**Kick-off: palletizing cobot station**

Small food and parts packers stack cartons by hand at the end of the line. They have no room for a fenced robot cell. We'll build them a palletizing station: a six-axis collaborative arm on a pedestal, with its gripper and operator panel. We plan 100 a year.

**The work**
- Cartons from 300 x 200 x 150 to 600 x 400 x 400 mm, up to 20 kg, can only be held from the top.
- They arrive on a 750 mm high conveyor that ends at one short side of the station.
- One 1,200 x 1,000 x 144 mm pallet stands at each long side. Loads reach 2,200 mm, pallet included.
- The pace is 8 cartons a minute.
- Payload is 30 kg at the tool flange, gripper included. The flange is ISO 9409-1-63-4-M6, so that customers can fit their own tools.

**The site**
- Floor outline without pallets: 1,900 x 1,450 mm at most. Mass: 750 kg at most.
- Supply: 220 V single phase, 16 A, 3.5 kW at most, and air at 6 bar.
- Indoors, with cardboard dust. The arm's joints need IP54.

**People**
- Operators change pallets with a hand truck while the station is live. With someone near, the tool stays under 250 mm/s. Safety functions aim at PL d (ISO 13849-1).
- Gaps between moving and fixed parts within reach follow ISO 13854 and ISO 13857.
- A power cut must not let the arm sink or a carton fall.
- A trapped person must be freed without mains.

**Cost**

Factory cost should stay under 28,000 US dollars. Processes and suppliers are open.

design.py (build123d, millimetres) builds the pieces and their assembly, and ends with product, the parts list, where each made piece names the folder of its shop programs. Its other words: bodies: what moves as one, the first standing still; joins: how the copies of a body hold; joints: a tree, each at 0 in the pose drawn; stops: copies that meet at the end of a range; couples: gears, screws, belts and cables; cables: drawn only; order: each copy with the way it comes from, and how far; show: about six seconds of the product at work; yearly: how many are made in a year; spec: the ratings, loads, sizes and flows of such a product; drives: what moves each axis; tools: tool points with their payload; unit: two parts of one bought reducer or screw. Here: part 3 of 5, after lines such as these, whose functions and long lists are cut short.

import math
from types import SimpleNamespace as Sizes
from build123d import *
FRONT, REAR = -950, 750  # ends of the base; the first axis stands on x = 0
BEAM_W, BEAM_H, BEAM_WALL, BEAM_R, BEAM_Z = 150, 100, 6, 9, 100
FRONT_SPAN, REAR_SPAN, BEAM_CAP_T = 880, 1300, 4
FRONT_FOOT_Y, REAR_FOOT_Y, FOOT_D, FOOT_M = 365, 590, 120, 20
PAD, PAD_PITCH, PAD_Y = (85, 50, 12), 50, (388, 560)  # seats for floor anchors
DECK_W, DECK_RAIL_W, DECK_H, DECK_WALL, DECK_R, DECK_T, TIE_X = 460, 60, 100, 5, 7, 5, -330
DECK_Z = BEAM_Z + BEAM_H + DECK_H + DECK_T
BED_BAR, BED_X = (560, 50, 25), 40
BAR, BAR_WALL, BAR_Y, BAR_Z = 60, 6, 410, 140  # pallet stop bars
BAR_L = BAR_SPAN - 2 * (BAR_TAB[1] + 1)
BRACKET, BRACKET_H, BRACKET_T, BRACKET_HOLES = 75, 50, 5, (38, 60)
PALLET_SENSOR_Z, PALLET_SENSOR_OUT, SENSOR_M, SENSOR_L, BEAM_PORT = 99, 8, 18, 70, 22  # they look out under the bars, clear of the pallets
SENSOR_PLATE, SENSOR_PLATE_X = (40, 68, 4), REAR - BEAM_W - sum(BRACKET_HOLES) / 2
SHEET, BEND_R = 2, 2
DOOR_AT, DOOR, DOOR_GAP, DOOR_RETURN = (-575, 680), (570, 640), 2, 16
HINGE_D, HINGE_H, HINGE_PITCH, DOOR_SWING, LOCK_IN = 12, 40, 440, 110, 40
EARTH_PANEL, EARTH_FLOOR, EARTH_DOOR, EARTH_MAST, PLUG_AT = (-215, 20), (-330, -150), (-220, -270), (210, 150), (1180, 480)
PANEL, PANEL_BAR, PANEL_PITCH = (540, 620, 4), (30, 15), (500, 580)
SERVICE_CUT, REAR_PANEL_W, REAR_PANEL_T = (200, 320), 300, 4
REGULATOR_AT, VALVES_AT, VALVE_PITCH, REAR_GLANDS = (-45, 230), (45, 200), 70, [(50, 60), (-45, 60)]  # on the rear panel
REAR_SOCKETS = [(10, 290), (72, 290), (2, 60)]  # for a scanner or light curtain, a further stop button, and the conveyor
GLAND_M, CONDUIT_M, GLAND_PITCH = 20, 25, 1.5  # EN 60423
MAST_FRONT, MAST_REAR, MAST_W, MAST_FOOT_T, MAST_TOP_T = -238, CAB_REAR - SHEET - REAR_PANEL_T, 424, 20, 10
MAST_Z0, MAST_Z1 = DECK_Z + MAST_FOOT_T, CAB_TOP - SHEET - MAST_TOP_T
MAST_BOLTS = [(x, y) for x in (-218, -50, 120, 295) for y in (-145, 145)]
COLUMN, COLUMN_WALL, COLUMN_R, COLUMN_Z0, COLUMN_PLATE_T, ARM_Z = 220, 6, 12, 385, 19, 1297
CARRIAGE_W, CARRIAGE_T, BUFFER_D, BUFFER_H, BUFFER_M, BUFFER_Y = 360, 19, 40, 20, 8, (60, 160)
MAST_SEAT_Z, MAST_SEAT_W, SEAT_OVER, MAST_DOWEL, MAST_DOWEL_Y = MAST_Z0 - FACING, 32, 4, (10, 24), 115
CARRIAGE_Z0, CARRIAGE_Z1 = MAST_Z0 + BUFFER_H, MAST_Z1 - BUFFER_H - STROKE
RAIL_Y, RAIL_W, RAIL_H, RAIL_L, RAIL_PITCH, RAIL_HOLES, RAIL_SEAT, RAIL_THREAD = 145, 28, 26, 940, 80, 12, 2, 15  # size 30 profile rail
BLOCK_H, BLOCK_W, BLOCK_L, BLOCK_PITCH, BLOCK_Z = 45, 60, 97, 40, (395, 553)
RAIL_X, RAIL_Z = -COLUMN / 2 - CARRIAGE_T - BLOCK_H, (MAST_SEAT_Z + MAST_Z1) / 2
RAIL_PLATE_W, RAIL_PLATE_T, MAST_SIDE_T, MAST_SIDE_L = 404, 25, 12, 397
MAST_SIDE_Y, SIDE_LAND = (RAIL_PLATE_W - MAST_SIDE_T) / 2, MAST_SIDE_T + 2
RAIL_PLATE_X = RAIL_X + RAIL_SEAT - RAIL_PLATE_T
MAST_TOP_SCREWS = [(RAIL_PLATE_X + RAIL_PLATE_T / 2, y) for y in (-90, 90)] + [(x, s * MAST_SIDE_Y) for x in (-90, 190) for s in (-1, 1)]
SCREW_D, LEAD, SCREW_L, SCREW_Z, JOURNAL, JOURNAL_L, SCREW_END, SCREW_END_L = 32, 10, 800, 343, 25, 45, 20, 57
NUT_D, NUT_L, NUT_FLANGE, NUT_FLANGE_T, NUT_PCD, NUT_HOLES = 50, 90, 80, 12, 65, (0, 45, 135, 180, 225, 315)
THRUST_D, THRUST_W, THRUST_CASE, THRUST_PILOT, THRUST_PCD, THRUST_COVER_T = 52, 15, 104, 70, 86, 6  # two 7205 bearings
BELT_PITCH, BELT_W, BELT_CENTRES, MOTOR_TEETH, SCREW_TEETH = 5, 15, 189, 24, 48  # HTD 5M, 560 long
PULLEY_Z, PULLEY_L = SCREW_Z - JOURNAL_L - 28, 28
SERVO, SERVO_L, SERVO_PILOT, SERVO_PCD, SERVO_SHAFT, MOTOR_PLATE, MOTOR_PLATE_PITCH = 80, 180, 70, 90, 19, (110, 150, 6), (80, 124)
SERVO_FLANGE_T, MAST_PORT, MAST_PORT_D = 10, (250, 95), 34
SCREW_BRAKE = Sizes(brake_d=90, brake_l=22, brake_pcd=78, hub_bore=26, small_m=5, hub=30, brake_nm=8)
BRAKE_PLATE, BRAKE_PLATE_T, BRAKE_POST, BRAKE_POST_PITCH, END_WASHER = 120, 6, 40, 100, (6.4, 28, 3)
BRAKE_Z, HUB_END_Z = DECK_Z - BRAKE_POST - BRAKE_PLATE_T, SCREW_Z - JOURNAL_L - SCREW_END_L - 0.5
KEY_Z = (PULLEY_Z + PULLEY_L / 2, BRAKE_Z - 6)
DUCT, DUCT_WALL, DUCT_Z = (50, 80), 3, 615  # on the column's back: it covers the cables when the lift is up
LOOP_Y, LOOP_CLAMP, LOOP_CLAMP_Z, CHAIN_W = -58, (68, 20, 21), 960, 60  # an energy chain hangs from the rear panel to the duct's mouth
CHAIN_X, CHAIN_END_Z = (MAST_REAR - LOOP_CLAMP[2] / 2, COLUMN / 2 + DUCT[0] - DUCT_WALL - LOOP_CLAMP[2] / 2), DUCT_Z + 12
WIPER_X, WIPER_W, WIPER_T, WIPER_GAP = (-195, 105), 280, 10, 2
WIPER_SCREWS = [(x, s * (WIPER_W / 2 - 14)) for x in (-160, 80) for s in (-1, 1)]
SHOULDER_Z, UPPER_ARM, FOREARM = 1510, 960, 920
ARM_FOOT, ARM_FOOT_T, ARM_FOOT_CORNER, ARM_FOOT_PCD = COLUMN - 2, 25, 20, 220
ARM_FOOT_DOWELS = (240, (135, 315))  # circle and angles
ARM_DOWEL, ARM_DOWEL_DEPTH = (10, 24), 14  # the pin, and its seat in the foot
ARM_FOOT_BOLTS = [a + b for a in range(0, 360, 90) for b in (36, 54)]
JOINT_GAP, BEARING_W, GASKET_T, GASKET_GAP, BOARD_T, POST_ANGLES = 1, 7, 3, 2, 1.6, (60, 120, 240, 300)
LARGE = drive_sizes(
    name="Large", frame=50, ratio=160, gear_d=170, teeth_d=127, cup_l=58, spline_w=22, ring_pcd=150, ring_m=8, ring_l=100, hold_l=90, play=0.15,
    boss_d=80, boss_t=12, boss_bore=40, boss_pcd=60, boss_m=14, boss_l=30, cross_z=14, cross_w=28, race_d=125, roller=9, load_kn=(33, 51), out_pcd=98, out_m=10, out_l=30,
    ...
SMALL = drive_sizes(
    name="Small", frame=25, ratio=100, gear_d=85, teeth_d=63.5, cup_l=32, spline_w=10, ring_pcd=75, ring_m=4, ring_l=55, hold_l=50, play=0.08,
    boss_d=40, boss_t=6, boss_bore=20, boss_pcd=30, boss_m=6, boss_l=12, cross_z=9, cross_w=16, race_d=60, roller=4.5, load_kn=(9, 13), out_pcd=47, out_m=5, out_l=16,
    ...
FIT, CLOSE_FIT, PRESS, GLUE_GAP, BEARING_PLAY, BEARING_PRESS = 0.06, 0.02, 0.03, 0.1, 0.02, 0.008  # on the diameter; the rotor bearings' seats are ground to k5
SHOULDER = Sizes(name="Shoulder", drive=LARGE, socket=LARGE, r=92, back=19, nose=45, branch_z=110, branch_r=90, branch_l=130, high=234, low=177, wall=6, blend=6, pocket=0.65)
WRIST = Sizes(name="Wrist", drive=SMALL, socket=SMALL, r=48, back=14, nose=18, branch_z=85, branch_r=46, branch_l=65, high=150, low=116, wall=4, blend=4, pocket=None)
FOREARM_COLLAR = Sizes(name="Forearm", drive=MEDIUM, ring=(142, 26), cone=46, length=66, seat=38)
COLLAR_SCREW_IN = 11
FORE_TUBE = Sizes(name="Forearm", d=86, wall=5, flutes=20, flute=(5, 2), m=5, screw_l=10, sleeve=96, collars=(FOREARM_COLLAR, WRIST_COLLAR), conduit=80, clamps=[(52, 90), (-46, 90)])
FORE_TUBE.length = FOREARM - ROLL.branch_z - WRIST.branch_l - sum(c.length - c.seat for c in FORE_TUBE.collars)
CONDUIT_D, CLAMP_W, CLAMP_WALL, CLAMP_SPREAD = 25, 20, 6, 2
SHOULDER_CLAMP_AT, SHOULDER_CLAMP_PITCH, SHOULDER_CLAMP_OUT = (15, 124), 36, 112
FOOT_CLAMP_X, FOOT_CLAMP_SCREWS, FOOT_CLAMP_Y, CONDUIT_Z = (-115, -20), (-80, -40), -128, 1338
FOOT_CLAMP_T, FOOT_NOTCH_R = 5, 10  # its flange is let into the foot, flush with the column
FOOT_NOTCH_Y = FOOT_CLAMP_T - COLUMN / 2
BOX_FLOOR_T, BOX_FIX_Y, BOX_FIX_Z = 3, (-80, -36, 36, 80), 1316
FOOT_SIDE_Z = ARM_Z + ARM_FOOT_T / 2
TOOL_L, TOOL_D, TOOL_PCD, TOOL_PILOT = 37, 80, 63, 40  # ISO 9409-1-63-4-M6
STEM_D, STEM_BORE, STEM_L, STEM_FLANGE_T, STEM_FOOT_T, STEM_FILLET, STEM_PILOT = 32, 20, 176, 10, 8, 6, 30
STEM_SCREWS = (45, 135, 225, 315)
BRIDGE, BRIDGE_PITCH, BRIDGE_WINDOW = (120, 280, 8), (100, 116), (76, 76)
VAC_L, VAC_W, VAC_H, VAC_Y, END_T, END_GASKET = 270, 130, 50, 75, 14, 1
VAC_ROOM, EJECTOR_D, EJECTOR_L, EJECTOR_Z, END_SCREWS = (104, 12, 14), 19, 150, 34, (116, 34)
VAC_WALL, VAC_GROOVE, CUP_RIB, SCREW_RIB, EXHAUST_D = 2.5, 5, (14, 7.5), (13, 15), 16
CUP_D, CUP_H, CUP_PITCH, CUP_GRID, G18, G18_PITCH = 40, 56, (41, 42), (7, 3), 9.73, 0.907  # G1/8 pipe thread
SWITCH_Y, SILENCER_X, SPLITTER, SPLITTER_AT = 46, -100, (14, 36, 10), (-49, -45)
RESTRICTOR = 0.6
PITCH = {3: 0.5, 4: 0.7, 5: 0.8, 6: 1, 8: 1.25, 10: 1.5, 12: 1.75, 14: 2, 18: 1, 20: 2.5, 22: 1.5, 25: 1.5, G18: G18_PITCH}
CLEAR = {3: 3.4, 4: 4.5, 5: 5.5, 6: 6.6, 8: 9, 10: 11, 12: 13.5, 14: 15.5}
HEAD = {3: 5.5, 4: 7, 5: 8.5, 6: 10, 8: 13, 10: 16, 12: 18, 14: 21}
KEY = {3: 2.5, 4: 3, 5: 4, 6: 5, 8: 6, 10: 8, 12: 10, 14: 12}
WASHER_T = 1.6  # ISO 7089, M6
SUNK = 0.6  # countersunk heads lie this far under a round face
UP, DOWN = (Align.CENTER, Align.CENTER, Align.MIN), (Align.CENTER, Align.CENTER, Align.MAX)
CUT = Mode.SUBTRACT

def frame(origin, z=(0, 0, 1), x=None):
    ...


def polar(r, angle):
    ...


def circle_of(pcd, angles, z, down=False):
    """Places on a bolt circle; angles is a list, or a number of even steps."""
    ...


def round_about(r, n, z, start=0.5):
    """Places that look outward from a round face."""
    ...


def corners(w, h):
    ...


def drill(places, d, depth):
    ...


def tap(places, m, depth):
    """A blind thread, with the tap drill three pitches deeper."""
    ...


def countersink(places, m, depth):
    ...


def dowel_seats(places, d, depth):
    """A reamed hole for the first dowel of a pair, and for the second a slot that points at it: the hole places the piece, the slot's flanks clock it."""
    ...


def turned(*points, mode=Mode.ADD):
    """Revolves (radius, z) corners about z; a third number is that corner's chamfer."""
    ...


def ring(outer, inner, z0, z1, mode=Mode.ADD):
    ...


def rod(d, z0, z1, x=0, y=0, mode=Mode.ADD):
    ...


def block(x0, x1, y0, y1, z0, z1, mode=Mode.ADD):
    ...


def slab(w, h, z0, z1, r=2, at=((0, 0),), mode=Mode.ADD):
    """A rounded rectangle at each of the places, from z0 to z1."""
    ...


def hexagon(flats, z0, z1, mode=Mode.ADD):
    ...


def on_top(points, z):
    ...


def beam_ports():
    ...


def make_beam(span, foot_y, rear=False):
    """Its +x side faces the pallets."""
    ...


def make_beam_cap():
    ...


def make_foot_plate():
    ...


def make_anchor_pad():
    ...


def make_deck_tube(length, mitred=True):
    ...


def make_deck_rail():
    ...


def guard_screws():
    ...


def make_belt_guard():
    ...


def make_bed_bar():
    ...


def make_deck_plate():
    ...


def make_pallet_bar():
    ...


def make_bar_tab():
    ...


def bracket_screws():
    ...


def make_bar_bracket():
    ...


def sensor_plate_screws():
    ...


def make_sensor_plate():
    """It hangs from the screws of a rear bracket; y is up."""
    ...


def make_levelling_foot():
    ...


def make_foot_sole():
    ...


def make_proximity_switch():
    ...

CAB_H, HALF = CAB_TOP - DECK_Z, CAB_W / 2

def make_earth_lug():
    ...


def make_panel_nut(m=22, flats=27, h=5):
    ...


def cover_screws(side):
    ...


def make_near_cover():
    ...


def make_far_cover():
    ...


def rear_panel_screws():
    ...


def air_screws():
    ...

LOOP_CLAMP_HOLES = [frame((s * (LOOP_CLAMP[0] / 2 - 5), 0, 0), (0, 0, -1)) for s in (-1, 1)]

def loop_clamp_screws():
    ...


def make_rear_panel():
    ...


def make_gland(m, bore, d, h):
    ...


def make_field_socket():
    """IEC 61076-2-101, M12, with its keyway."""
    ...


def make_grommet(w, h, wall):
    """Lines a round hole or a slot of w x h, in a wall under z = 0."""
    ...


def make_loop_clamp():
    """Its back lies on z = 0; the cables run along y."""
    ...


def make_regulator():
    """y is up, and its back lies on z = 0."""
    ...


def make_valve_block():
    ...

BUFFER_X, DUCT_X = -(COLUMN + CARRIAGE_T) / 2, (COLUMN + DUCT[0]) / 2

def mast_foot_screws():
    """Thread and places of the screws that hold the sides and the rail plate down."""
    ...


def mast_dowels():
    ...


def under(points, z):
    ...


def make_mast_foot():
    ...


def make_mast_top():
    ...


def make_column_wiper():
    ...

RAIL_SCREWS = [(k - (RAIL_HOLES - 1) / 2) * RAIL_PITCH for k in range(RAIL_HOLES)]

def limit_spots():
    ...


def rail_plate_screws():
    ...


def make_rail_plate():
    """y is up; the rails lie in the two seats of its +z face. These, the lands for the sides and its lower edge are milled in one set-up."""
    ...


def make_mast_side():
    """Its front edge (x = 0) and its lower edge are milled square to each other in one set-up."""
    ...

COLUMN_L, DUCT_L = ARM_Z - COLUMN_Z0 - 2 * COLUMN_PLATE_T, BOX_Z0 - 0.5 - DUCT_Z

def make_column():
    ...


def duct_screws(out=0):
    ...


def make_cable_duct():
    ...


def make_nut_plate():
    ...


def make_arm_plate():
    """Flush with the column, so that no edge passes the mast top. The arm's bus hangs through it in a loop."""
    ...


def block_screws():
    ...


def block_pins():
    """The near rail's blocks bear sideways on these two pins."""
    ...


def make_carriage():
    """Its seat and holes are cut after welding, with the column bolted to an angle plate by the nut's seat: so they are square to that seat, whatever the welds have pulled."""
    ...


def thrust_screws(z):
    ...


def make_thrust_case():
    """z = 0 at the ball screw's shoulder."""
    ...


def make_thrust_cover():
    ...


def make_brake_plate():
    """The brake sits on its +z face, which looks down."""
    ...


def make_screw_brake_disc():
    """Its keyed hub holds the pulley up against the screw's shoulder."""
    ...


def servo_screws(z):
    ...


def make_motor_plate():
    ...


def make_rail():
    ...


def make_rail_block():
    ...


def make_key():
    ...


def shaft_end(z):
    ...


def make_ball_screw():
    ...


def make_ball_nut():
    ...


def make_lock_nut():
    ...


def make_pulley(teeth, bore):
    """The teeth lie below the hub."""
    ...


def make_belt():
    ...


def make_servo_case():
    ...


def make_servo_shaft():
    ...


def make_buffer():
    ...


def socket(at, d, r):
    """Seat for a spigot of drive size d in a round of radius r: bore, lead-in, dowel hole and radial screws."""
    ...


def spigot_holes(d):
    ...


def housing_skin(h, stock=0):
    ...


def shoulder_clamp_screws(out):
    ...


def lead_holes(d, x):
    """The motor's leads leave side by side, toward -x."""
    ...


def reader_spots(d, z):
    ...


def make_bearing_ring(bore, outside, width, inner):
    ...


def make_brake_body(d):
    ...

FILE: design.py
def ring_set_screw(d):
    return frame((-(d.tube[1] - CLOSE_FIT) / 2 - 3, 0, 8), (-1, 0, 0))


def make_output_ring(d):
    """It lies on the tube's shoulder, and a set screw holds its hub."""
    with BuildPart() as magnet:
        ring(d.hub_bore, d.tube[1], 3, 5)
        ring(d.tube[1] + 7, d.tube[1], 5, 10.5)
        drill([ring_set_screw(d) * Pos(0, 0, 1)], 3, 5)
    return magnet.part


def make_cable_bush(d, wires):
    """It snaps into the board's hole and grips the wires, so that their twist ends here. wires is the drive whose sizes they have."""
    with BuildPart() as bush:
        for grow, z0, z1 in ((3, -2, 0), (0, 0, BOARD_T), (3, BOARD_T, BOARD_T + 2)):
            rod(d.tube[1] + grow, z0, z1)
        for lane, spot in d.lanes.items():
            rod(wires.signal if lane == "signal" else wires.wire, -2, BOARD_T + 2, *spot, CUT)
    return bush.part


def make_lead_grommet(d):
    """It comes on the stator's leads and fills their notch in the motor case; the end plate squeezes it."""
    with BuildPart() as grommet:
        block(-d.case_d / 2, -d.stator_d / 2 - 0.3, -d.window[0] / 2, d.window[0] / 2, d.window[1], d.case_top + 0.4)
        drill(lead_holes(d, d.case_d / 2), d.phase, d.case_d / 2)
    return grommet.part


def make_thermal_pad(d):
    with BuildPart() as pad:
        slab(*d.pad[1:], 0, d.spacer + 0.5, 1)
    return pad.part


def make_encoder_reader(d):
    with BuildPart() as reader:
        ring(d.encoder_d, d.tube[1] + 8, -6, -1)
        ring(d.encoder_d, d.tube_bearing[0] - 2, -1, 0)  # it holds the tube bearing in its seat
        drill(reader_spots(d, 0), 3, 5)
    return reader.part


# ================================================================ foot, links and tool flange
def foot_side_screws():
    """Screws in the edge of the foot: the conduit clamp's, and the cable box's."""
    return ([frame((x, FOOT_NOTCH_Y, FOOT_SIDE_Z - ARM_Z), (0, -1, 0)) for x in FOOT_CLAMP_SCREWS],
            [frame((ARM_FOOT / 2, y, BOX_FIX_Z - ARM_Z), (1, 0, 0)) for y in BOX_FIX_Y])


FOOT_H = SHOULDER_Z - SHOULDER.branch_z - ARM_Z
FOOT_PORT = frame((SHOULDER.r, 0, CONDUIT_Z - ARM_Z), (1, 0, 0))


def arm_foot_blank(stock=0, slope=0):
    """The casting, with stock and draft on its flange and its column."""
    bore, r, top = LARGE.spigot / 2, SHOULDER.r + 0.75 * stock, FOOT_H + stock
    with BuildPart() as foot:
        with BuildSketch(Plane.XY.offset(-stock)) as plan:
            Rectangle(ARM_FOOT + 2 * stock, ARM_FOOT + 2 * stock)
            chamfer(plan.vertices(), ARM_FOOT_CORNER)
        extrude(amount=ARM_FOOT_T + 2 * stock, taper=math.degrees(math.atan(slope)))
        turned((0, 0), (r + slope * top, 0), (r, top), (0, top))
        if stock:
            fillet(foot.edges().filter_by(GeomType.CIRCLE).filter_by_position(Axis.Z, ARM_FOOT_T, top - 1), 3)
        turned((0, -stock), (bore - 2, -stock), (bore - 2, FOOT_H - 50), (LARGE.dowel_r - 7, FOOT_H - 36), (LARGE.dowel_r - 7, top), (0, top), mode=CUT)
    return foot.part


def make_arm_foot():
    with BuildPart() as foot:
        add(arm_foot_blank())
        socket(Pos(0, 0, FOOT_H), LARGE, SHOULDER.r)
        drill(circle_of(ARM_FOOT_PCD, ARM_FOOT_BOLTS, ARM_FOOT_T), CLEAR[12], ARM_FOOT_T)
        dowel_seats(circle_of(*ARM_FOOT_DOWELS, 0, down=True), ARM_DOWEL[0], ARM_DOWEL_DEPTH)
        drill([FOOT_PORT], GLAND_M, 20)  # tapped for the gland of the arm's cable
        slab(ARM_FOOT, 4 * FOOT_NOTCH_R, 0, ARM_FOOT_T, FOOT_NOTCH_R, [(FOOT_CLAMP_X[1] + FOOT_NOTCH_R - ARM_FOOT / 2, FOOT_NOTCH_Y - 2 * FOOT_NOTCH_R)], CUT)
        tap(foot_side_screws()[0], 5, 13)
        tap(foot_side_screws()[1], 5, 10)
    return foot.part


def collar_screws(c, t, sign=1):
    return round_about(t.sleeve / 2 - SUNK, t.flutes // 2, sign * (c.length - COLLAR_SCREW_IN), 0)


def make_spigot_collar(c, t):
    """Joins a link tube to the branch of a housing."""
    d, floor, bore = c.drive, c.length - c.seat, t.d / 2 + 0.15
    throat = min(d.pocket / 2, t.d / 2 - t.wall)
    with BuildPart() as collar:
        turned((d.pocket / 2, -d.spigot_l, 0.5), ((d.spigot - d.play) / 2, -d.spigot_l, 1), ((d.spigot - d.play) / 2, 0), (c.ring[0] / 2, 0, 0.5), (c.ring[0] / 2, c.ring[1]), (t.sleeve / 2, c.cone),
               (t.sleeve / 2, c.length, 1), (bore, c.length, 0.5), (bore, floor), (throat, floor), *([(throat, floor - 6), (d.pocket / 2, floor - 6)] if throat < d.pocket / 2 else []))
        spigot_holes(d)
        countersink([p * Pos(0, 0, 1) for p in collar_screws(c, t)], t.m, (t.sleeve - t.d) / 2 + 2)
    return collar.part


def make_forearm_collar():
    """Sits on the spigot of the fourth joint."""
    c, t, d = FOREARM_COLLAR, FORE_TUBE, FOREARM_COLLAR.drive
    floor, bore, throat = c.seat - c.length, t.d / 2 + 0.15, t.d / 2 - t.wall
    with BuildPart() as collar:
        turned((throat, 0), (c.ring[0] / 2, 0, 0.5), (c.ring[0] / 2, -c.ring[1]), (t.sleeve / 2, -c.cone), (t.sleeve / 2, -c.length, 1), (bore, -c.length, 0.5), (bore, floor), (throat, floor))
        socket(Pos(), d, c.ring[0] / 2)
        countersink([p * Pos(0, 0, 1) for p in collar_screws(c, t, -1)], t.m, (t.sleeve - t.d) / 2 + 2)
    return collar.part


def tube_section(t):
    with BuildSketch() as section:
        Circle(t.d / 2)
        with PolarLocations(t.d / 2 - t.flute[1], t.flutes, 180 / t.flutes):
            Polygon((0, -t.flute[0] / 3), (t.flute[1], -t.flute[0] / 2 - 1), (t.flute[1], t.flute[0] / 2 + 1), (0, t.flute[0] / 3), align=None, mode=CUT)
        Circle(t.d / 2 - t.wall, mode=CUT)
    return section.sketch


def clamp_places(t):
    return [Pos(0, 0, z % t.length) * Rot(0, 0, angle) for z, angle in t.clamps]


def clamp_screws(t, r):
    """Two screws, in the lands to each side of the conduit."""
    return [frame((*polar(r, a), 0), (*polar(1, a), 0), (0, 0, 1)) for a in (s * CLAMP_SPREAD * 360 / t.flutes for s in (-1, 1))]


def make_link_tube(t):
    with BuildPart() as tube:
        extrude(tube_section(t), t.length)
        for z in (t.collars[0].seat - COLLAR_SCREW_IN, t.length - t.collars[1].seat + COLLAR_SCREW_IN):
            drill(round_about(t.d / 2, t.flutes // 2, z, 0), t.m, t.wall + 1)
        drill([at * p for at in clamp_places(t) for p in clamp_screws(t, t.d / 2)], 5, t.wall + 1)
    return tube.part


def make_tool_flange():
    """Its face is ISO 9409-1-63-4-M6."""
    r = WRIST.branch_r
    with BuildPart() as flange:
        turned((0, 0), (r, 0, 0.5), (r, -26, 1), (r - 3, -26), (r - 3, -31, 0.5), (TOOL_D / 2, -31), (TOOL_D / 2, -TOOL_L, 0.5), (TOOL_PILOT / 2, -TOOL_L, 0.5), (TOOL_PILOT / 2, 6 - TOOL_L), (0, 6 - TOOL_L))
        socket(Pos(), SMALL, r)
        tap(circle_of(TOOL_PCD, STEM_SCREWS, -TOOL_L, down=True), 6, 12)
        drill(circle_of(TOOL_PCD, [90], -TOOL_L, down=True), 6, 8)
    return flange.part


# ================================================================ conduit clamps
def make_tube_clamp(t):
    r, eye = t.d / 2, CONDUIT_D / 2 + CLAMP_WALL
    with BuildPart() as clamp:
        with BuildSketch(Plane.XY.offset(-CLAMP_W / 2)):
            Circle(r + CLAMP_WALL)
            Polygon((0, 0), polar(3 * r, -50), polar(3 * r, 50), align=None, mode=Mode.INTERSECT)
            with Locations((t.conduit, 0)):
                Circle(eye)
                Rectangle(t.conduit - r + 2, CONDUIT_D, align=(Align.MAX, Align.CENTER))
                Circle(CONDUIT_D / 2, mode=CUT)
            Circle(r, mode=CUT)
        extrude(amount=CLAMP_W)
        drill(clamp_screws(t, r + CLAMP_WALL + 1), 10, 2)
        drill(clamp_screws(t, r + CLAMP_WALL), CLEAR[5], CLAMP_WALL + 1)
    return clamp.part


def make_shoulder_clamp():
    x, z = SHOULDER_CLAMP_AT
    face = SHOULDER.r + CLAMP_WALL
    with BuildPart() as clamp:
        block(x - SHOULDER_CLAMP_PITCH / 2 - 7, x + SHOULDER_CLAMP_PITCH / 2 + 7, -face, -SHOULDER.r + 12, z - 16, z + 16)
        with Locations(frame((x, -SHOULDER_CLAMP_OUT, z), (1, 0, 0))):
            Cylinder(CONDUIT_D / 2 + CLAMP_WALL, CLAMP_W)
            Cylinder(CONDUIT_D / 2, CLAMP_W, mode=CUT)
        add(housing_skin(SHOULDER), mode=CUT)
        drill(shoulder_clamp_screws(face), CLEAR[5], 14)
    return clamp.part


def foot_clamp_screws(out=0):
    return [Pos(0, -FOOT_CLAMP_T - out, ARM_Z) * p for p in foot_side_screws()[0]]


def make_foot_clamp():
    """Flange and screws stay inside the column's outline; what stands out over the wiper keeps a finger's room above it."""
    (x0, x1), face = FOOT_CLAMP_X, -COLUMN / 2
    with BuildPart() as clamp:
        block(face + COLUMN_R / 2, x1, face, FOOT_NOTCH_Y, FOOT_SIDE_Z - 8, CONDUIT_Z + 8)
        block(face + COLUMN_R / 2, x1, FOOT_CLAMP_Y, face, CONDUIT_Z - CONDUIT_D / 2, CONDUIT_Z + 8)
        with Locations(frame(((x0 + x1) / 2, FOOT_CLAMP_Y, CONDUIT_Z), (1, 0, 0))):
            Cylinder(CONDUIT_D / 2 + 4, x1 - x0)
            Cylinder(CONDUIT_D / 2, x1 - x0, mode=CUT)
        countersink(foot_clamp_screws(1), 5, FOOT_CLAMP_T + 1)
    return clamp.part


# ================================================================ gripper
def make_stem():
    """Turned in one piece, with a fillet at each flange. A straight driver reaches the upper screws through the holes of the lower flange."""
    bore, neck, r, pilot, foot = STEM_BORE / 2, STEM_D / 2, TOOL_D / 2, (TOOL_PILOT - FIT) / 2, STEM_FOOT_T - STEM_L
    with BuildPart() as stem:
        turned((bore, 5), (pilot, 5, 0.5), (pilot, 0), (r, 0, 0.5), (r, -STEM_FLANGE_T), (neck, -STEM_FLANGE_T), (neck, foot), (r, foot), (r, -STEM_L, 0.5),
               (STEM_PILOT / 2, -STEM_L), (STEM_PILOT / 2, -STEM_L - 4, 0.5), (bore, -STEM_L - 4))
        fillet([edge for edge in stem.edges().filter_by(GeomType.CIRCLE) if abs(edge.radius - neck) < 0.01], STEM_FILLET)
        drill(circle_of(TOOL_PCD, STEM_SCREWS, 0), CLEAR[6], STEM_FLANGE_T)
        drill(circle_of(TOOL_PCD, STEM_SCREWS, foot), CLEAR[6], STEM_FOOT_T)
        drill(circle_of(TOOL_PCD, [90], 0), 6, STEM_FLANGE_T)
    return stem.part


def make_splitter():
    w, length, h = SPLITTER
    with BuildPart() as splitter:
        slab(w, length, 0, h, 3)
        for y in (-12, 12):
            rod(9, h, h + 8, 0, y)
        drill([Pos(0, 0, h)], CLEAR[4], h)
    return splitter.part


def bridge_screws():
    return [(x, s * VAC_Y + y) for s in (-1, 1) for x, y in corners(*BRIDGE_PITCH)]


def make_bridge():
    with BuildPart() as bridge:
        slab(*BRIDGE[:2], 0, BRIDGE[2], 6)
        rod(STEM_PILOT + 0.4, 0, BRIDGE[2], mode=CUT)
        drill(circle_of(TOOL_PCD, STEM_SCREWS, BRIDGE[2]), 6, BRIDGE[2])
        drill([Pos(*SPLITTER_AT, BRIDGE[2])], 4, BRIDGE[2])
        drill(on_top(bridge_screws(), BRIDGE[2]), CLEAR[6], BRIDGE[2])
        slab(*BRIDGE_WINDOW, 0, BRIDGE[2], 12, [(0, s * (VAC_Y + 10)) for s in (-1, 1)], CUT)
    return bridge.part


def cup_spots():
    return [((i - (CUP_GRID[0] - 1) / 2) * CUP_PITCH[0], (k - (CUP_GRID[1] - 1) / 2) * CUP_PITCH[1]) for i in range(CUP_GRID[0]) for k in range(CUP_GRID[1])]


def end_screws():
    return [(y, VAC_H / 2 + z) for y, z in corners(*END_SCREWS)]


def vacuum_section():
    """The extrusion: vacuum room below, the ejector's bore above it, a groove in each side."""
    foot, web = (Align.CENTER, Align.MIN), EJECTOR_Z - EJECTOR_D / 2 - 3
    with BuildSketch() as hollows:
        with Locations((0, VAC_WALL)):
            Rectangle(VAC_W - 2 * (VAC_GROOVE + VAC_WALL), VAC_H - 2 * VAC_WALL, align=foot)
        with Locations((0, web)):
            Rectangle(VAC_W, VAC_WALL, align=foot, mode=CUT)
            Rectangle(EJECTOR_D + 2 * VAC_WALL, VAC_H, align=foot, mode=CUT)
        with GridLocations(CUP_PITCH[1], 1, CUP_GRID[1], 1):  # ribs for the cups' threads
            Rectangle(*CUP_RIB, align=foot, mode=CUT)
        with Locations(*[(s * (VAC_W - SCREW_RIB[0]) / 2, 0) for s in (-1, 1)]):
            Rectangle(2 * SCREW_RIB[0], CUP_RIB[1], align=foot, mode=CUT)
        with Locations(*[(y, VAC_H / 2 + z) for y, z in corners(VAC_W - SCREW_RIB[0], VAC_H - SCREW_RIB[1])]):  # and for the screws
            Rectangle(*SCREW_RIB, mode=CUT)
        fillet(hollows.vertices(), 1)
    with BuildSketch() as section:
        RectangleRounded(VAC_W, VAC_H, 1, align=foot)
        add(hollows.sketch, mode=CUT)
        with Locations((0, EJECTOR_Z)):
            Circle(EXHAUST_D / 2, mode=CUT)
        with Locations(*[(s * VAC_W / 2, VAC_H / 2) for s in (-1, 1)]):
            Rectangle(2 * VAC_GROOVE, VAC_GROOVE, mode=CUT)
    return section.sketch


SUCTION_X = 2 * CUP_PITCH[0]


def make_vacuum_bar():
    with BuildPart() as bar:
        extrude(Plane.YZ * vacuum_section(), VAC_L / 2, both=True)
        drill([frame((VAC_L / 2, 0, EJECTOR_Z), (1, 0, 0))], EJECTOR_D, EJECTOR_L)  # the air presses the ejector on the cone that the drill leaves
        with Locations(frame((VAC_L / 2 - EJECTOR_L, 0, EJECTOR_Z), (-1, 0, 0))):
            Cone(EJECTOR_D / 2, 0, 0.3 * EJECTOR_D, align=UP, mode=CUT)
        drill([frame((x, y, 0), (0, 0, -1)) for x, y in cup_spots()], G18, VAC_ROOM[2])
        drill([frame((SUCTION_X, 0, 0), (0, 0, -1))], 8, EJECTOR_Z)  # from the vacuum room to the ejector
        drill([Pos(SILENCER_X, 0, VAC_H)], G18, VAC_H - EJECTOR_Z)
        tap(on_top(corners(*BRIDGE_PITCH), VAC_H), 6, 10)
        tap([frame((s * VAC_L / 2, y, z), (s, 0, 0)) for s in (-1, 1) for y, z in end_screws()], 5, 12)
    return bar.part


def make_end_gasket():
    with BuildPart() as gasket:
        slab(VAC_W, VAC_H, 0, END_GASKET + 0.2, 1, [(0, VAC_H / 2)])
        slab(*VAC_ROOM[:2], 0, 2, 2, [(0, VAC_ROOM[2])], CUT)
        drill([Pos(0, EJECTOR_Z, 2)], 12, 2)
        drill(on_top(end_screws(), 2), CLEAR[5], 2)
    return gasket.part


def make_bar_end(rear):
    """z = 0 on the gasket, y up. Air enters the rear one; the front one has ports for the vacuum switch."""
    with BuildPart() as end:
        slab(VAC_W, VAC_H, 0, END_T, 3, [(0, VAC_H / 2)])
        drill(on_top(end_screws(), END_T), HEAD[5] + 1.5, 5)
        drill(on_top(end_screws(), END_T), CLEAR[5], END_T)
        for x, y, m, cross in [(0, EJECTOR_Z, G18, 6)] if rear else [(s * SWITCH_Y, VAC_ROOM[2], 5, 3) for s in (-1, 1)]:
            port = [frame((x, VAC_H, END_T / 2), (0, 1, 0))]
            drill(port, m, 9)
            drill(port, m - PITCH[m], VAC_H - y + 4)
            drill([frame((x, y, 0), (0, 0, -1))], cross, END_T / 2)
    return end.part


def make_ejector():
    """Nozzle at z = 0, suction ports at its waist, exhaust at -z."""
    r, waist = EJECTOR_D / 2, SUCTION_X - VAC_L / 2
    with BuildPart() as ejector:
        turned((4, 0), (r, 0, 0.5), (r, waist + 15), (r - 2, waist + 13), (r - 2, waist - 13), (r, waist - 15), (r, -EJECTOR_L, 0.3), (7, -EJECTOR_L), (3.5, waist - 12), (3.5, waist + 8), (1, waist + 10), (1, waist + 20))
        drill([frame((0, r, waist), (0, 1, 0))], 6, EJECTOR_D)
    return ejector.part


def make_cup_nipple():
    with BuildPart() as nipple:
        hexagon(14, -12, 0)
        rod(G18, 0, 7.5)
        rod(8, -19, -12)
        rod(4, -19, 6, mode=CUT)
        rod(RESTRICTOR, 6, 7.5, mode=CUT)
    return nipple.part


def make_cup():
    r = CUP_D / 2
    folds = [(8, -12), (8, -19), (r - 1, -26), (11, -32), (r - 1, -39), (11, -46), (r, -CUP_H)]
    with BuildPart() as cup:
        turned((4, -12), *folds, (r - 1.5, -CUP_H), *[(x - 2, z) for x, z in folds[-2:1:-1]], (6, -20), (4, -19))
    return cup.part


def make_elbow():
    with BuildPart() as elbow:
        rod(G18, -7, 0)
        hexagon(14, 0, 5)
        rod(13, 5, 20)
        with Locations(frame((0, 0, 14), (1, 0, 0))):
            Cylinder(7, 24, align=UP)
            Cylinder(4, 24, align=UP, mode=CUT)
        rod(6, -7, 17, mode=CUT)
    return elbow.part


def make_silencer():
    with BuildPart() as silencer:
        rod(G18, -6, 0)
        hexagon(13, 0, 4)
        turned((0, 4), (6, 4), (4.5, 20, 1), (0, 20))
        rod(6, -6, 17, mode=CUT)
    return silencer.part


def make_vacuum_switch():
    with BuildPart() as switch:
        rod(5, -6, 0)
        hexagon(10, 0, 4)
        slab(26, 26, 4, 24, 2)
        rod(2, -6, 6, mode=CUT)
    return switch.part


# ================================================================ standard fasteners
def make_screw(standard, m, length):
    with BuildPart() as screw:
        tip = [(0, -length), (m / 2, -length, 0.5 * PITCH[m])]
        if standard == "ISO4762":
            turned(*tip, (m / 2, 0), (HEAD[m] / 2, 0), (HEAD[m] / 2, m, 0.1 * m), (0, m))
            hexagon(KEY[m], 0.45 * m, m, CUT)
        elif standard == "ISO7380":
            r = {3: 2.85}.get(m, 0.95 * m if m < 6 else 0.875 * m)
            turned(*tip, (m / 2, 0), (r, 0), (r, 0.08 * m), (0.85 * r, 0.27 * m), (0.42 * m, 0.55 * m), (0, 0.55 * m))
            hexagon(0.62 * m, 0.2 * m, m, CUT)
        elif standard == "ISO10642":
            turned(*tip, (m / 2, -0.62 * m), (1.12 * m, 0), (0, 0))
            hexagon(0.62 * m, -0.44 * m, 0, CUT)
        else:  # ISO4026
            turned(*tip, (m / 2, 0), (0, 0))
            hexagon(m / 2, -0.4 * m, 0, CUT)
    return screw.part


def make_washer(bore, outside, t):
    with BuildPart() as washer:
        ring(outside, bore, 0, t)
    return washer.part


def make_dowel(d, length):
    with BuildPart() as pin:
        turned((0, 0), (d / 2, 0, 0.1 * d), (d / 2, length, 0.1 * d), (0, length))
    return pin.part


def make_stud(m, length):
    with BuildPart() as stud:
        turned((0, 0), (m / 2, 0), (m / 2, length, 0.6), (0, length))
    return stud.part


def make_standoff(m, length, male):
    with BuildPart() as post:
        hexagon(HEAD[m], 0, length)
        rod(m, -male, 0)
        rod(m, length - min(length - 1, 10), length, mode=CUT)
    return post.part


# ================================================================ parts list and assembly words
PIECES, SHAPES, PLACES, JOINS = {}, {}, {}, []
BODIES = {"frame": []}
X, Y, Z = Vector(1, 0, 0), Vector(0, 1, 0), Vector(0, 0, 1)
STEEL, SHEET_STEEL, ALUMINIUM, CASTING = "mild steel S235", "steel DC01", "aluminium 6061-T6", "aluminium A356"
BLACK, GREY, ORANGE, SILVER, BLUE = "#191b22 paint", "#c9cacc paint", "#f59a1e paint", "#c6c9cf paint", "#1a35c8 paint"


def xyz(v):
    return [round(c, 3) + 0 for c in Vector(v)]


def axis_of(place):
    return place.z_axis.direction


def made(name, material, finish, *shape, **more):
    PIECES[name], SHAPES[name] = {"folder": name.lower().replace(" ", "_"), "material": material, "finish": finish, **more}, shape
    return name


def bought(name, sold_as, finish, grams, *shape, **more):
    PIECES[name], SHAPES[name] = {"bought": sold_as, "finish": finish, "grams": grams, **more}, shape
    return name


def standard(name, sold_as, *shape):
    PIECES[name], SHAPES[name] = {"bought": sold_as}, shape
    return name


def threads(places, m, depth, male=False, pitch=None):
    return [{"male": male, "d": m, "pitch": pitch or PITCH[m], "from": xyz(p.position), "to": xyz(p.position - axis_of(p) * depth)} for p in places]


def fit(name, body, *places):
    """Sets copies of a piece on a body, and gives their names."""
    before = len(PLACES.setdefault(name, []))
    PLACES[name] += places
    names = [f"{name}-{before + k + 1}" for k in range(len(places))]
    BODIES.setdefault(body, []).extend(names)
    return names


def place_of(copy):
    name, number = copy.rsplit("-", 1)
    return PLACES[name][int(number) - 1]


def join(how, these, those):
    JOINS.extend([a, b, how] for a in these for b in those)


def pair(how, these, those):
    JOINS.extend([a, b, how] for a, b in zip(these, those))


def put(copies, way=None, travel=100):
    return [{"put": copies, **({"from": xyz(way), "travel": travel} if way else {})}]


def along(copies, travel, sign=1):
    """Steps in which each copy comes in along its own z."""
    ways = {}
    for copy in copies:
        ways.setdefault(tuple(xyz(axis_of(place_of(copy)) * sign)), []).append(copy)
    return [step for way, some in ways.items() for step in put(some, Vector(way), travel)]


def group(name, steps, way, travel):
    return [{"group": name, "steps": steps}, *put(["@" + name], way, travel)]


SCREW_NAMES = {"ISO4762": "Cap screw", "ISO7380": "Button screw", "ISO10642": "Countersunk screw", "ISO4026": "Set screw"}


def screws(kind, m, length, body, at, places, travel=None):
    """All go in with medium thread locker, which also seals those that pass through a housing's wall."""
    name = standard(f"{SCREW_NAMES[kind]} M{m}x{length}", f"{kind} M{m}x{length}", make_screw, kind, m, length)
    if kind == "ISO10642" and length > 2 * m:  # class 10.9, plated where they show on the silver housings
        PIECES[name]["finish"] = "zinc steel"
    return along(fit(name, body, *[at * p for p in places]), travel or length + 2 * m + 10)


def washers(body, at, places):
    return along(fit(standard("Washer M6", "ISO7089 M6", make_washer, 6.4, 12, WASHER_T), body, *[at * p for p in places]), 20)


def dowels(d, length, body, *places):
    """m6 pins, tight in holes that are reamed to H7."""
    return fit(standard(f"Dowel {d}x{length}", f"ISO2338 {d}x{length}", make_dowel, d, length), body, *places)


def standoffs(m, length, male, body, at, places):
    name = bought(f"Standoff M{m}x{length}", f"hexagon standoff M{m} x {length}, male and female", "brass", round(0.016 * m * m * length + 0.5, 1), make_standoff, m, length, male,
                  threads=threads([Pos()], m, male, True) + threads([Pos(0, 0, length)], m, min(length - 1, 10)))
    return along(fit(name, body, *[at * p for p in places]), 30)


def panel_nuts(body, places, wall, m=22):
    """Nuts behind a wall whose face the places lie on."""
    flats, h, pitch = {SENSOR_M: (24, 4, 1), GLAND_M: (26, 6, GLAND_PITCH), 22: (27, 5, 1.5), CONDUIT_M: (32, 6, GLAND_PITCH)}[m]
    name = bought(f"Panel nut M{m}", f"panel nut M{m} x {pitch}", "nickel", 8, make_panel_nut, m, flats, h, threads=threads([Pos(0, 0, h)], m, h, pitch=pitch))
    return along(fit(name, body, *[p * Pos(0, 0, -wall) * Rot(180, 0, 0) for p in places]), 60)


def earth_stud(body, at, sheet, t):
    """A clinch stud through a sheet t thick, whose inner face at lies on."""
    stud = fit(standard("Earth stud", "STUD M5x12", make_stud, 5, 12), body, at * Pos(0, 0, -t))
    join("press", stud, sheet)
    return along(stud, 20, -1)


def earth_point(body, at, stud=True):
    """A lug and a serrated washer under a nut or screw of their own."""
    washer = bought("Lock washer", "serrated lock washer M5", "zinc steel", 0.3, make_washer, 5.3, 10, 0.8)
    lug = bought("Earth lug", "ring terminal M5 for 4 mm2", "tin", 2, make_earth_lug)
    steps, top = along(fit(washer, body, at), 20) + along(fit(lug, body, at * Pos(0, 0, 0.8)), 20), Pos(0, 0, 1.8)
    if stud:
        return steps + along(fit(standard("Nut M5", "ISO4032 M5", make_panel_nut, 5, 8, 4.7), body, at * top), 20)
    return steps + screws("ISO4762", 5, 10, body, at, [top])


def grommets(name, size, wall, places, held_by):
    w, h = size
    copies = fit(bought(name, f"rubber grommet for a {w} x {h} hole in {wall} mm", "black rubber", (w + h) * (wall + 6) // 200 + 1, make_grommet, w, h, wall, material="rubber"), "frame", *places)
    join("snap", copies, held_by)
    return along(copies, wall + 15)


def neck(length):
    return threads([Pos()], 22, length, True)


def sensors(name, sold_as, places, stand_out):
    bought(name, sold_as, "nickel", 60, make_proximity_switch, threads=threads([Pos()], SENSOR_M, SENSOR_L - 15, True))
    return along(fit(name, "frame", *[p * Pos(0, 0, stand_out) for p in places]), 80) + panel_nuts("frame", [p * Rot(180, 0, 0) for p in places], 0, SENSOR_M)


def glands(body, places):
    name = bought("Cable gland", "cable gland M20 x 1.5, long thread, for 7 to 13 mm", "black plastic", 15, make_gland, GLAND_M, 11, 24, 27, threads=threads([Pos()], GLAND_M, 12, True, GLAND_PITCH))
    return along(fit(name, body, *places), 30)


def ball_bearing(name, sold_as, size, grams, fixed, turning, at):
    outer = fit(bought(f"{name} outer", sold_as, "steel", grams, make_bearing_ring, *size, False), fixed, at)
    return outer, fit(bought(f"{name} inner", sold_as, "steel", grams, make_bearing_ring, *size, True), turning, at)


# ================================================================ the base frame, welded upside down
def lying(x, y, z, outward):
    """The place of a tube that lies level, with its +x side toward outward."""
    return frame((x, y, z), xyz(outward.cross(Z)), xyz(outward))

def pallet_sensor(side):
    at = frame((SENSOR_PLATE_X, side * (BAR_Y - BAR / 2 - BRACKET_T), BAR_Z), (0, -side, 0), (side, 0, 0))
    eye = [at * frame((0, PALLET_SENSOR_Z - BAR_Z, 0), (0, 0, -1))]
    inner = put(fit(made("Sensor plate", STEEL, BLACK, make_sensor_plate), "frame", at))
    inner += sensors("Pallet sensor", "diffuse photoelectric sensor M18 x 1, 100 mm range, 24 V PNP", eye, PALLET_SENSOR_OUT) + panel_nuts("frame", eye, SENSOR_PLATE[2], SENSOR_M)
    return group(f"pallet sensor {(side + 3) // 2}", inner, -Z, 80) + screws("ISO4762", 6, 16, "frame", at, sensor_plate_screws())


def base_frame():
    middle, deck_z, beam_z = (FRONT + REAR) / 2, DECK_Z - DECK_T - DECK_H / 2, BEAM_Z + BEAM_H / 2
    deck = fit(made("Deck plate", STEEL, BLACK, make_deck_plate), "frame", Pos(0, 0, DECK_Z - DECK_T))
    rails = fit(made("Deck rail", STEEL, BLACK, make_deck_rail), "frame", *[lying(middle, s * (DECK_W - DECK_RAIL_W) / 2, deck_z, Y * s) for s in (-1, 1)])
    ends = fit(made("Deck end", STEEL, BLACK, make_deck_tube, DECK_W), "frame", lying(FRONT + DECK_RAIL_W / 2, 0, deck_z, -X), lying(REAR - DECK_RAIL_W / 2, 0, deck_z, X))
    tie = fit(made("Deck tie", STEEL, BLACK, make_deck_tube, DECK_W - 2 * DECK_RAIL_W, False), "frame", lying(TIE_X, 0, deck_z, X))
    bed = fit(made("Bed bar", STEEL, BLACK, make_bed_bar), "frame", *[Pos(BED_X, y, DECK_Z - DECK_T - BED_BAR[2]) for _, y in MAST_BOLTS[:2]])
    join("weld", rails, deck + ends + tie)
    pair("weld", bed, rails)
    join("weld", bed + ends, deck)
    steps = put(deck) + put(rails, -Z, 120) + put(ends, -Z, 120) + put(tie, -Z, 120) + put(bed, -Z, 120)
    feet = []
    for name, x, inward, shape, pad_y in (("Front beam", FRONT + BEAM_W / 2, X, (FRONT_SPAN, FRONT_FOOT_Y), PAD_Y[0]), ("Rear beam", REAR - BEAM_W / 2, -X, (REAR_SPAN, REAR_FOOT_Y, True), PAD_Y[1])):
        span, foot_y = shape[:2]
        beam = fit(made(name, STEEL, BLACK, make_beam, *shape), "frame", lying(x, 0, beam_z, inward))
        plates = fit(made("Foot plate", STEEL, BLACK, make_foot_plate), "frame", *[Pos(x, s * foot_y, BEAM_Z + BEAM_WALL) for s in (-1, 1)])
        caps = fit(made("Beam cap", STEEL, BLACK, make_beam_cap), "frame", *[frame((x, s * (span / 2 - BEAM_CAP_T), beam_z), (0, s, 0)) for s in (-1, 1)])
        pads = fit(made("Anchor pad", STEEL, BLACK, make_anchor_pad), "frame", *[frame((x - inward.X * BEAM_W / 2, s * pad_y, beam_z), xyz(-inward)) for s in (-1, 1)])
        join("weld", beam, rails + plates + caps + pads)
        steps += put(beam, -Z, 120) + put(plates[:1], -Y, 150) + put(plates[1:], Y, 150) + along(caps + pads, 30)
        feet += [Pos(x, s * foot_y, 0) for s in (-1, 1)]
    sold_as = "levelling foot M20 x 120, 120 mm base with rubber sole"
    stems = fit(bought("Levelling foot", sold_as, "chrome", 950, make_levelling_foot, threads=threads([Pos(0, 0, 150)], FOOT_M, 94, True)), "frame", *feet)
    soles = fit(bought("Foot sole", sold_as, "black rubber", 60, make_foot_sole), "frame", *feet)
    nuts = fit(standard("Nut M20", "ISO4032 M20", make_panel_nut, FOOT_M, 30, 18), "frame", *[p * Pos(0, 0, BEAM_Z - 18) for p in feet])
    for k, (stem, sole, nut) in enumerate(zip(stems, soles, nuts)):
        steps += group(f"foot {k + 1}", put([stem, sole]) + put([nut], Z, 80), -Z, 70)
    bars = fit(made("Pallet bar", STEEL, ORANGE, make_pallet_bar), "frame", *[lying(middle, s * BAR_Y, BAR_Z, Y * -s) for s in (-1, 1)])
    for bar, s in zip(bars, (-1, 1)):
        at = [frame((x, s * (BAR_Y - BAR / 2), BAR_Z), (0, 0, -s * t), (t, 0, 0)) for x, t in ((FRONT + BEAM_W, 1), (REAR - BEAM_W, -1))]
        steps += put(fit(made("Bar bracket", STEEL, BLACK, make_bar_bracket), "frame", *at), -Z, 80) + screws("ISO4762", 6, 12, "frame", Pos(), [a * p for a in at for p in bracket_screws()[2:]])
        tabs = fit(made("Bar tab", STEEL, ORANGE, make_bar_tab), "frame", *[frame((middle + t * BAR_L / 2, s * BAR_Y, BAR_Z), (t, 0, 0), (0, t, 0)) for t in (-1, 1)])
        join("weld", [bar], tabs)
        steps += group(f"pallet bar {(s + 3) // 2}", put([bar]) + along(tabs, 20), Y * s, 300) + screws("ISO4762", 6, 12, "frame", at[0], bracket_screws()[:2]) + pallet_sensor(s)
    steps += grommets("Beam grommet", (BEAM_PORT, BEAM_PORT), BEAM_WALL, [place_of("Rear beam-1") * p for p in beam_ports()], ["Rear beam-1"])
    under = frame((middle, 0, BEAM_Z + BEAM_H), (0, 0, -1))
    return steps + along(fit(made("Belt guard", SHEET_STEEL, BLACK, make_belt_guard), "frame", under), 20) + screws("ISO7380", 5, 8, "frame", under, guard_screws())


# ================================================================ the lift
ON_DECK = Pos(0, 0, DECK_Z)
RAIL_PLATE_AT = frame((RAIL_PLATE_X, 0, RAIL_Z), (1, 0, 0))
CARRIAGE_AT = frame((RAIL_X + BLOCK_H, 0, CARRIAGE_Z0), (1, 0, 0))
REAR_PANEL_AT = frame((MAST_REAR, 0, DECK_Z), (1, 0, 0))


def pulley(name, teeth, bore, body, x):
    """With its key and set screw."""
    at, screw = Pos(x, 0, PULLEY_Z), frame((-bore / 2 - 6, 0, PULLEY_L - 4), (-1, 0, 0))
    key = fit(bought("Key", "parallel key 6 x 6 x 20", "steel", 5, make_key), body, at * Pos(bore / 2 - 3.5, 0, PULLEY_L / 2))
    wheel = fit(bought(name, f"timing pulley HTD 5M, {teeth} teeth, for 15 mm belt, bore {bore}", "steel", round(0.3 * teeth**2), make_pulley, teeth, bore, threads=threads([screw], 5, 6)), body, at)
    return put(key, X, 15) + put(wheel, -Z, 40) + screws("ISO4026", 5, 6, body, at, [screw])


def end_washer(body, x, z):
    """Screwed to a shaft's lower end, it keeps the hubs from sliding off."""
    at = Pos(x, 0, 0) * shaft_end(z)
    washer = fit(bought("End washer", "shaft end washer 6.4 x 28 x 3", "zinc steel", 14, make_washer, *END_WASHER), body, at)
    return along(washer, 20) + screws("ISO4762", 6, 16, body, at, [Pos(0, 0, END_WASHER[2])])


def screw_brake():
    b, at, posts = SCREW_BRAKE, shaft_end(BRAKE_Z), corners(BRAKE_POST_PITCH, BRAKE_POST_PITCH)
    sold_as = f"spring-applied brake {b.brake_d} mm, 24 V 12 W, {b.brake_nm} N m, with keyed hub {SCREW_END} mm"
    steps = put(fit("Key", "ball screw", Pos(SCREW_END / 2 - 3.5, 0, KEY_Z[1])), X, 15) + standoffs(6, BRAKE_POST, 12, "frame", shaft_end(DECK_Z), on_top(posts, 0))
    steps += along(fit(made("Brake plate", STEEL, "zinc steel", make_brake_plate), "frame", at), 40) + screws("ISO4762", 6, 14, "frame", at, on_top(posts, 0))
    steps += put(fit(bought("Screw brake", sold_as, "blackened steel", 680, make_brake_body, b), "frame", at) + fit(bought("Screw brake disc", sold_as, "steel", 130, make_screw_brake_disc), "ball screw", at), -Z, 50)
    return steps + screws("ISO4762", b.small_m, b.brake_l + 8, "frame", at, circle_of(b.brake_pcd, 3, b.brake_l)) + end_washer("ball screw", 0, HUB_END_Z)


def chain_bracket(end, body, at):
    sold_as = f"{end.lower()} end bracket with strain relief, for an energy chain 15 x 50, R90, 650 long"
    return fit(bought(f"{end} chain bracket", sold_as, "black plastic", 35, make_loop_clamp, threads=threads(LOOP_CLAMP_HOLES, 4, 11)), body, at)


def lift():
    foot = fit(made("Mast foot", STEEL, BLACK, make_mast_foot), "frame", ON_DECK)
    plate = fit(made("Rail plate", STEEL, BLACK, make_rail_plate, threads=threads(limit_spots(), SENSOR_M, RAIL_PLATE_T)), "frame", RAIL_PLATE_AT)
    sides = fit(made("Mast side", STEEL, BLACK, make_mast_side), "frame", *[frame((RAIL_X, s * MAST_SIDE_Y, RAIL_Z), (0, -1, 0)) for s in (-1, 1)])
    pins = dowels(*MAST_DOWEL, "frame", *on_top(mast_dowels(), MAST_SEAT_Z - MAST_DOWEL[1] / 2))
    join("press", pins, plate)
    to_sides, to_plate = (screws("ISO4762", m, 30, "frame", ON_DECK, under(spots, m + 1)) for m, spots in mast_foot_screws())
    steps = put(foot) + group("rail plate", put(plate) + put(pins, -Z, 30), Z, 50) + to_plate + put(sides, Z, 50) + to_sides + screws("ISO4762", 6, 40, "frame", RAIL_PLATE_AT, rail_plate_screws())
    steps += grommets("Mast grommet", (MAST_PORT_D, MAST_PORT_D), MAST_FOOT_T, [Pos(MAST_PORT[0], s * MAST_PORT[1], MAST_Z0) for s in (-1, 1)], foot)
    sold_as = "profile rail size 30, 940 long, with two blocks"
    rails = [frame((RAIL_X, s * RAIL_Y, RAIL_Z), (1, 0, 0)) for s in (-1, 1)]
    steps += put(fit(bought("Guide rail", sold_as, "steel", 4200, make_rail), "frame", *rails), X, 600)
    steps += screws("ISO4762", 8, 25, "frame", Pos(), [at * Pos(0, y, RAIL_H - 12) for at in rails for y in RAIL_SCREWS])
    bought("Guide block", sold_as, "steel", 880, make_rail_block, threads=threads(on_top(corners(BLOCK_PITCH, BLOCK_PITCH), BLOCK_H), 8, 12))
    for z in BLOCK_Z:
        steps += put(fit("Guide block", "column", *[frame((RAIL_X, s * RAIL_Y, z), (1, 0, 0)) for s in (-1, 1)]), Z, 960)
    steps += sensors("Proximity switch", "inductive proximity switch M18 x 1, 8 mm range, 24 V PNP", [RAIL_PLATE_AT * p for p in limit_spots()], BLOCK_H - RAIL_SEAT - 3)
    buffer = bought("Buffer", "polyurethane buffer 40 x 20, 90 Shore A, 2 kN/mm, with M8 stud", "black rubber", 45, make_buffer, threads=threads([Pos()], BUFFER_M, 9, True))
    steps += along(fit(buffer, "frame", *on_top([(BUFFER_X, s * BUFFER_Y[0]) for s in (-1, 1)], MAST_Z0)), 30)

    at = Pos(0, 0, SCREW_Z)
    inner = put(fit(made("Thrust case", STEEL, "blackened steel", make_thrust_case), "frame", at))
    sold_as = "ball screw 32 x 10, 902 long, with flanged nut"
    shaft = fit(bought("Ball screw", sold_as, "steel", 5270, make_ball_screw, threads=threads([Pos(0, 0, -2 * THRUST_W)], JOURNAL, JOURNAL_L - 2 * THRUST_W, True) + threads([shaft_end(-JOURNAL_L - SCREW_END_L)], 6, 16)), "ball screw", at)
    for k in (2, 1):
        outer, race = ball_bearing("Thrust bearing", "angular contact ball bearing 7205, 25 x 52 x 15", (JOURNAL, THRUST_D, THRUST_W), 65, "frame", "ball screw", at * Pos(0, 0, -k * THRUST_W))
        inner += put(outer + race, Z, 50)
    inner += put(fit(made("Thrust cover", STEEL, "blackened steel", make_thrust_cover), "frame", at), Z, 30) + put(shaft, Z, 100)
    nut = bought("Lock nut", "self-locking slotted nut M25 x 1.5, for a hook spanner", "blackened steel", 45, make_lock_nut, threads=threads([Pos()], JOURNAL, 12))
    inner += put(fit(nut, "ball screw", at * Pos(0, 0, -2 * THRUST_W)), -Z, 60)
    steps += group("screw bearing", inner, Z, 100) + screws("ISO10642", 8, 40, "frame", at, thrust_screws(THRUST_COVER_T))

    at = Pos(BELT_CENTRES, 0, DECK_Z)
    steps += put(fit(made("Motor plate", STEEL, BLACK, make_motor_plate), "frame", at), -Z, 60)
    slots = [frame((x, y, -MOTOR_PLATE[2]), (0, 0, -1)) for x, y in corners(*MOTOR_PLATE_PITCH)]
    steps += washers("frame", at, slots) + screws("ISO4762", 6, 16, "frame", at * Pos(0, 0, -WASHER_T), slots)
    servo = "AC servo motor 80 mm, 220 V 750 W, 2.4 N m at 3000 rpm, with brake and absolute encoder"
    case = fit(bought("Lift motor", servo, "black paint", 3500, make_servo_case), "frame", at)
    steps += put(case + fit(bought("Lift motor shaft", servo, "steel", 210, make_servo_shaft, threads=threads([shaft_end(PULLEY_Z - DECK_Z)], 6, 16)), "lift rotor", at), Z, 100)
    steps += screws("ISO4762", 6, 16, "frame", at, servo_screws(SERVO_FLANGE_T))
    steps += pulley("Screw pulley", SCREW_TEETH, SCREW_END, "ball screw", 0) + pulley("Motor pulley", MOTOR_TEETH, SERVO_SHAFT, "lift rotor", BELT_CENTRES)
    steps += [{"put": fit(bought("Belt", "timing belt HTD 560-5M-15", "black rubber", 32, make_belt), "frame", Pos(0, 0, PULLEY_Z + 2.5)), "in_place": "wound"}]  # endless: it is slipped on with the motor slid in
    steps += end_washer("lift rotor", BELT_CENTRES, PULLEY_Z) + screw_brake()
    steps = group("mast", steps + earth_point("frame", Pos(*EARTH_MAST, MAST_Z0), stud=False), Z, 100) + screws("ISO4762", 12, 45, "frame", ON_DECK, on_top(MAST_BOLTS, MAST_FOOT_T))

    tube = fit(made("Column", STEEL, BLACK, make_column), "column", Pos(0, 0, (COLUMN_Z0 + ARM_Z) / 2))
    ends = fit(made("Nut plate", STEEL, BLACK, make_nut_plate), "column", Pos(0, 0, COLUMN_Z0)) + fit(made("Arm plate", STEEL, BLACK, make_arm_plate), "column", Pos(0, 0, ARM_Z))
    carriage = fit(made("Carriage", STEEL, BLACK, make_carriage), "column", CARRIAGE_AT)
    duct = fit(made("Cable duct", STEEL, BLACK, make_cable_duct), "column", Pos(DUCT_X, LOOP_Y, DUCT_Z + DUCT_L / 2))
    join("weld", tube, ends + carriage + duct)
    join("weld", carriage, ends[:1])
    pins = dowels(*MAST_DOWEL, "column", *[CARRIAGE_AT * p for p in on_top(block_pins(), -MAST_DOWEL[1] / 2)])
    join("press", pins, carriage)
    inner = put(tube) + put(ends[:1], -Z, 50) + put(ends[1:], Z, 50) + put(carriage, -X, 50) + put(duct, X, 50) + put(pins, -X, 30)
    inner += put(chain_bracket("Moving", "column", frame((CHAIN_X[1] + LOOP_CLAMP[2] / 2, LOOP_Y, CHAIN_END_Z), (-1, 0, 0), (0, -1, 0))), -Z, 40)
    inner += screws("ISO10642", 4, 12, "column", place_of(duct[0]), duct_screws())
    inner += put(fit(bought("Ball nut", sold_as, "steel", 935, make_ball_nut), "column", Pos(0, 0, COLUMN_Z0)), -Z, 130)
    inner += screws("ISO4762", 8, 30, "column", Pos(0, 0, COLUMN_Z0), circle_of(NUT_PCD, NUT_HOLES, -NUT_FLANGE_T, True))
    # The column is lowered while the screw is turned into its nut; the nut floats in its bore, and its screws are drawn tight last, 30 above the buffers
    steps += group("column", inner, Z, 950) + screws("ISO4762", 8, 30, "column", CARRIAGE_AT, [Pos(y, z - CARRIAGE_Z0, CARRIAGE_T) for y, z in block_screws()])

    at = Pos(0, 0, MAST_Z1)
    inner = put(fit(made("Mast top", STEEL, GREY, make_mast_top), "frame", at))
    inner += along(fit(buffer, "frame", *[frame((BUFFER_X, s * BUFFER_Y[1], MAST_Z1), (0, 0, -1)) for s in (-1, 1)]), 30)
    steps += group("mast top", inner, Z, 80) + screws("ISO10642", 6, 20, "frame", at, on_top(MAST_TOP_SCREWS, MAST_TOP_T))
    at *= Pos(0, 0, MAST_TOP_T)
    return steps + along(fit(made("Column wiper", "acetal (POM)", "#191b22 plastic", make_column_wiper), "frame", at), 50) + screws("ISO10642", 5, 20, "frame", at, on_top(WIPER_SCREWS, WIPER_T))


def lift_covers():
    at, t = REAR_PANEL_AT, REAR_PANEL_T
    outside, inside = air_screws()
    inner = put(fit(made("Rear panel", STEEL, GREY, make_rear_panel), "frame", at))
    name = bought("Air regulator", "filter regulator G1/4 with shut-off valve, non-return valve and gauge, 0.5 to 8 bar", "dark grey plastic", 420, make_regulator, threads=threads([frame((s * 14, 0, 0), (0, 0, -1)) for s in (-1, 1)], 4, 9))
    inner += along(fit(name, "frame", at * Pos(*REGULATOR_AT, t)), 30) + screws("ISO4762", 4, 12, "frame", at, [frame((x, y, 0), (0, 0, -1)) for x, y in outside])
    name = bought("Valve block", "two 3/2 solenoid valves, normally open, 24 V 3 W, on a manifold with push-in fittings", "aluminium", 650, make_valve_block, threads=threads([Pos(0, s * VALVE_PITCH / 2) for s in (-1, 1)], 4, 9))
    inner += along(fit(name, "frame", at * Pos(VALVES_AT)), 30, -1) + screws("ISO4762", 4, 12, "frame", at, on_top(inside, t))
    spots, sockets = ([at * p for p in on_top(holes, t)] for holes in (REAR_GLANDS, REAR_SOCKETS))
    name = bought("Field socket", "panel socket M12, 8 poles, 24 V 2 A, neck M20 x 1.5", "nickel", 30, make_field_socket, threads=threads([Pos()], GLAND_M, 12, True, GLAND_PITCH))
    inner += glands("frame", spots) + along(fit(name, "frame", *sockets), 30) + panel_nuts("frame", spots + sockets, t, GLAND_M)
    clamp, bracket = (frame((MAST_REAR, s * LOOP_Y, LOOP_CLAMP_Z), (-1, 0, 0), (0, -s, 0)) for s in (-1, 1))
    inner += along(fit(bought("Loop clamp", "split strain relief block for six cables, with M4 brass inserts", "black plastic", 30, make_loop_clamp, threads=threads(LOOP_CLAMP_HOLES, 4, 11)), "frame", clamp), 30)
    inner += along(chain_bracket("Fixed", "frame", bracket), 30)
    inner += screws("ISO10642", 4, 12, "frame", at, on_top(loop_clamp_screws(), t))
    steps = group("rear panel", inner, X, 100) + screws("ISO10642", 4, 12, "frame", at, on_top(rear_panel_screws(), t))
    for name, shape, s in (("Near cover", make_near_cover, -1), ("Far cover", make_far_cover, 1)):
        steps += put(fit(made(name, SHEET_STEEL, GREY, shape), "frame", ON_DECK), Y * s, 250) + screws("ISO7380", 4, 8, "frame", ON_DECK, sum(cover_screws(s), []))
    return steps


# ================================================================ the console
PANEL_AT = frame((DOOR_AT[0], SHEET + PANEL_BAR[1] - HALF, DOOR_AT[1]), (0, 1, 0), (-1, 0, 0))
DOOR_FACE = frame((DOOR_AT[0], HALF, DOOR_AT[1]), (0, 1, 0), (-1, 0, 0))
DOOR_PIVOT = (DOOR_AT[0] + (DOOR[0] + DOOR_GAP) / 2, HALF + HINGE_D / 2, DOOR_AT[1])
HINGES = [Pos(DOOR_PIVOT) * Pos(0, 0, s * HINGE_PITCH / 2) * Rot(0, 0, 180) for s in (-1, 1)]
LOCK_AT = DOOR_FACE * Pos(DOOR[0] / 2 - LOCK_IN, 0, 0) * Rot(0, 0, -90)  # a quarter turn from here locks the door
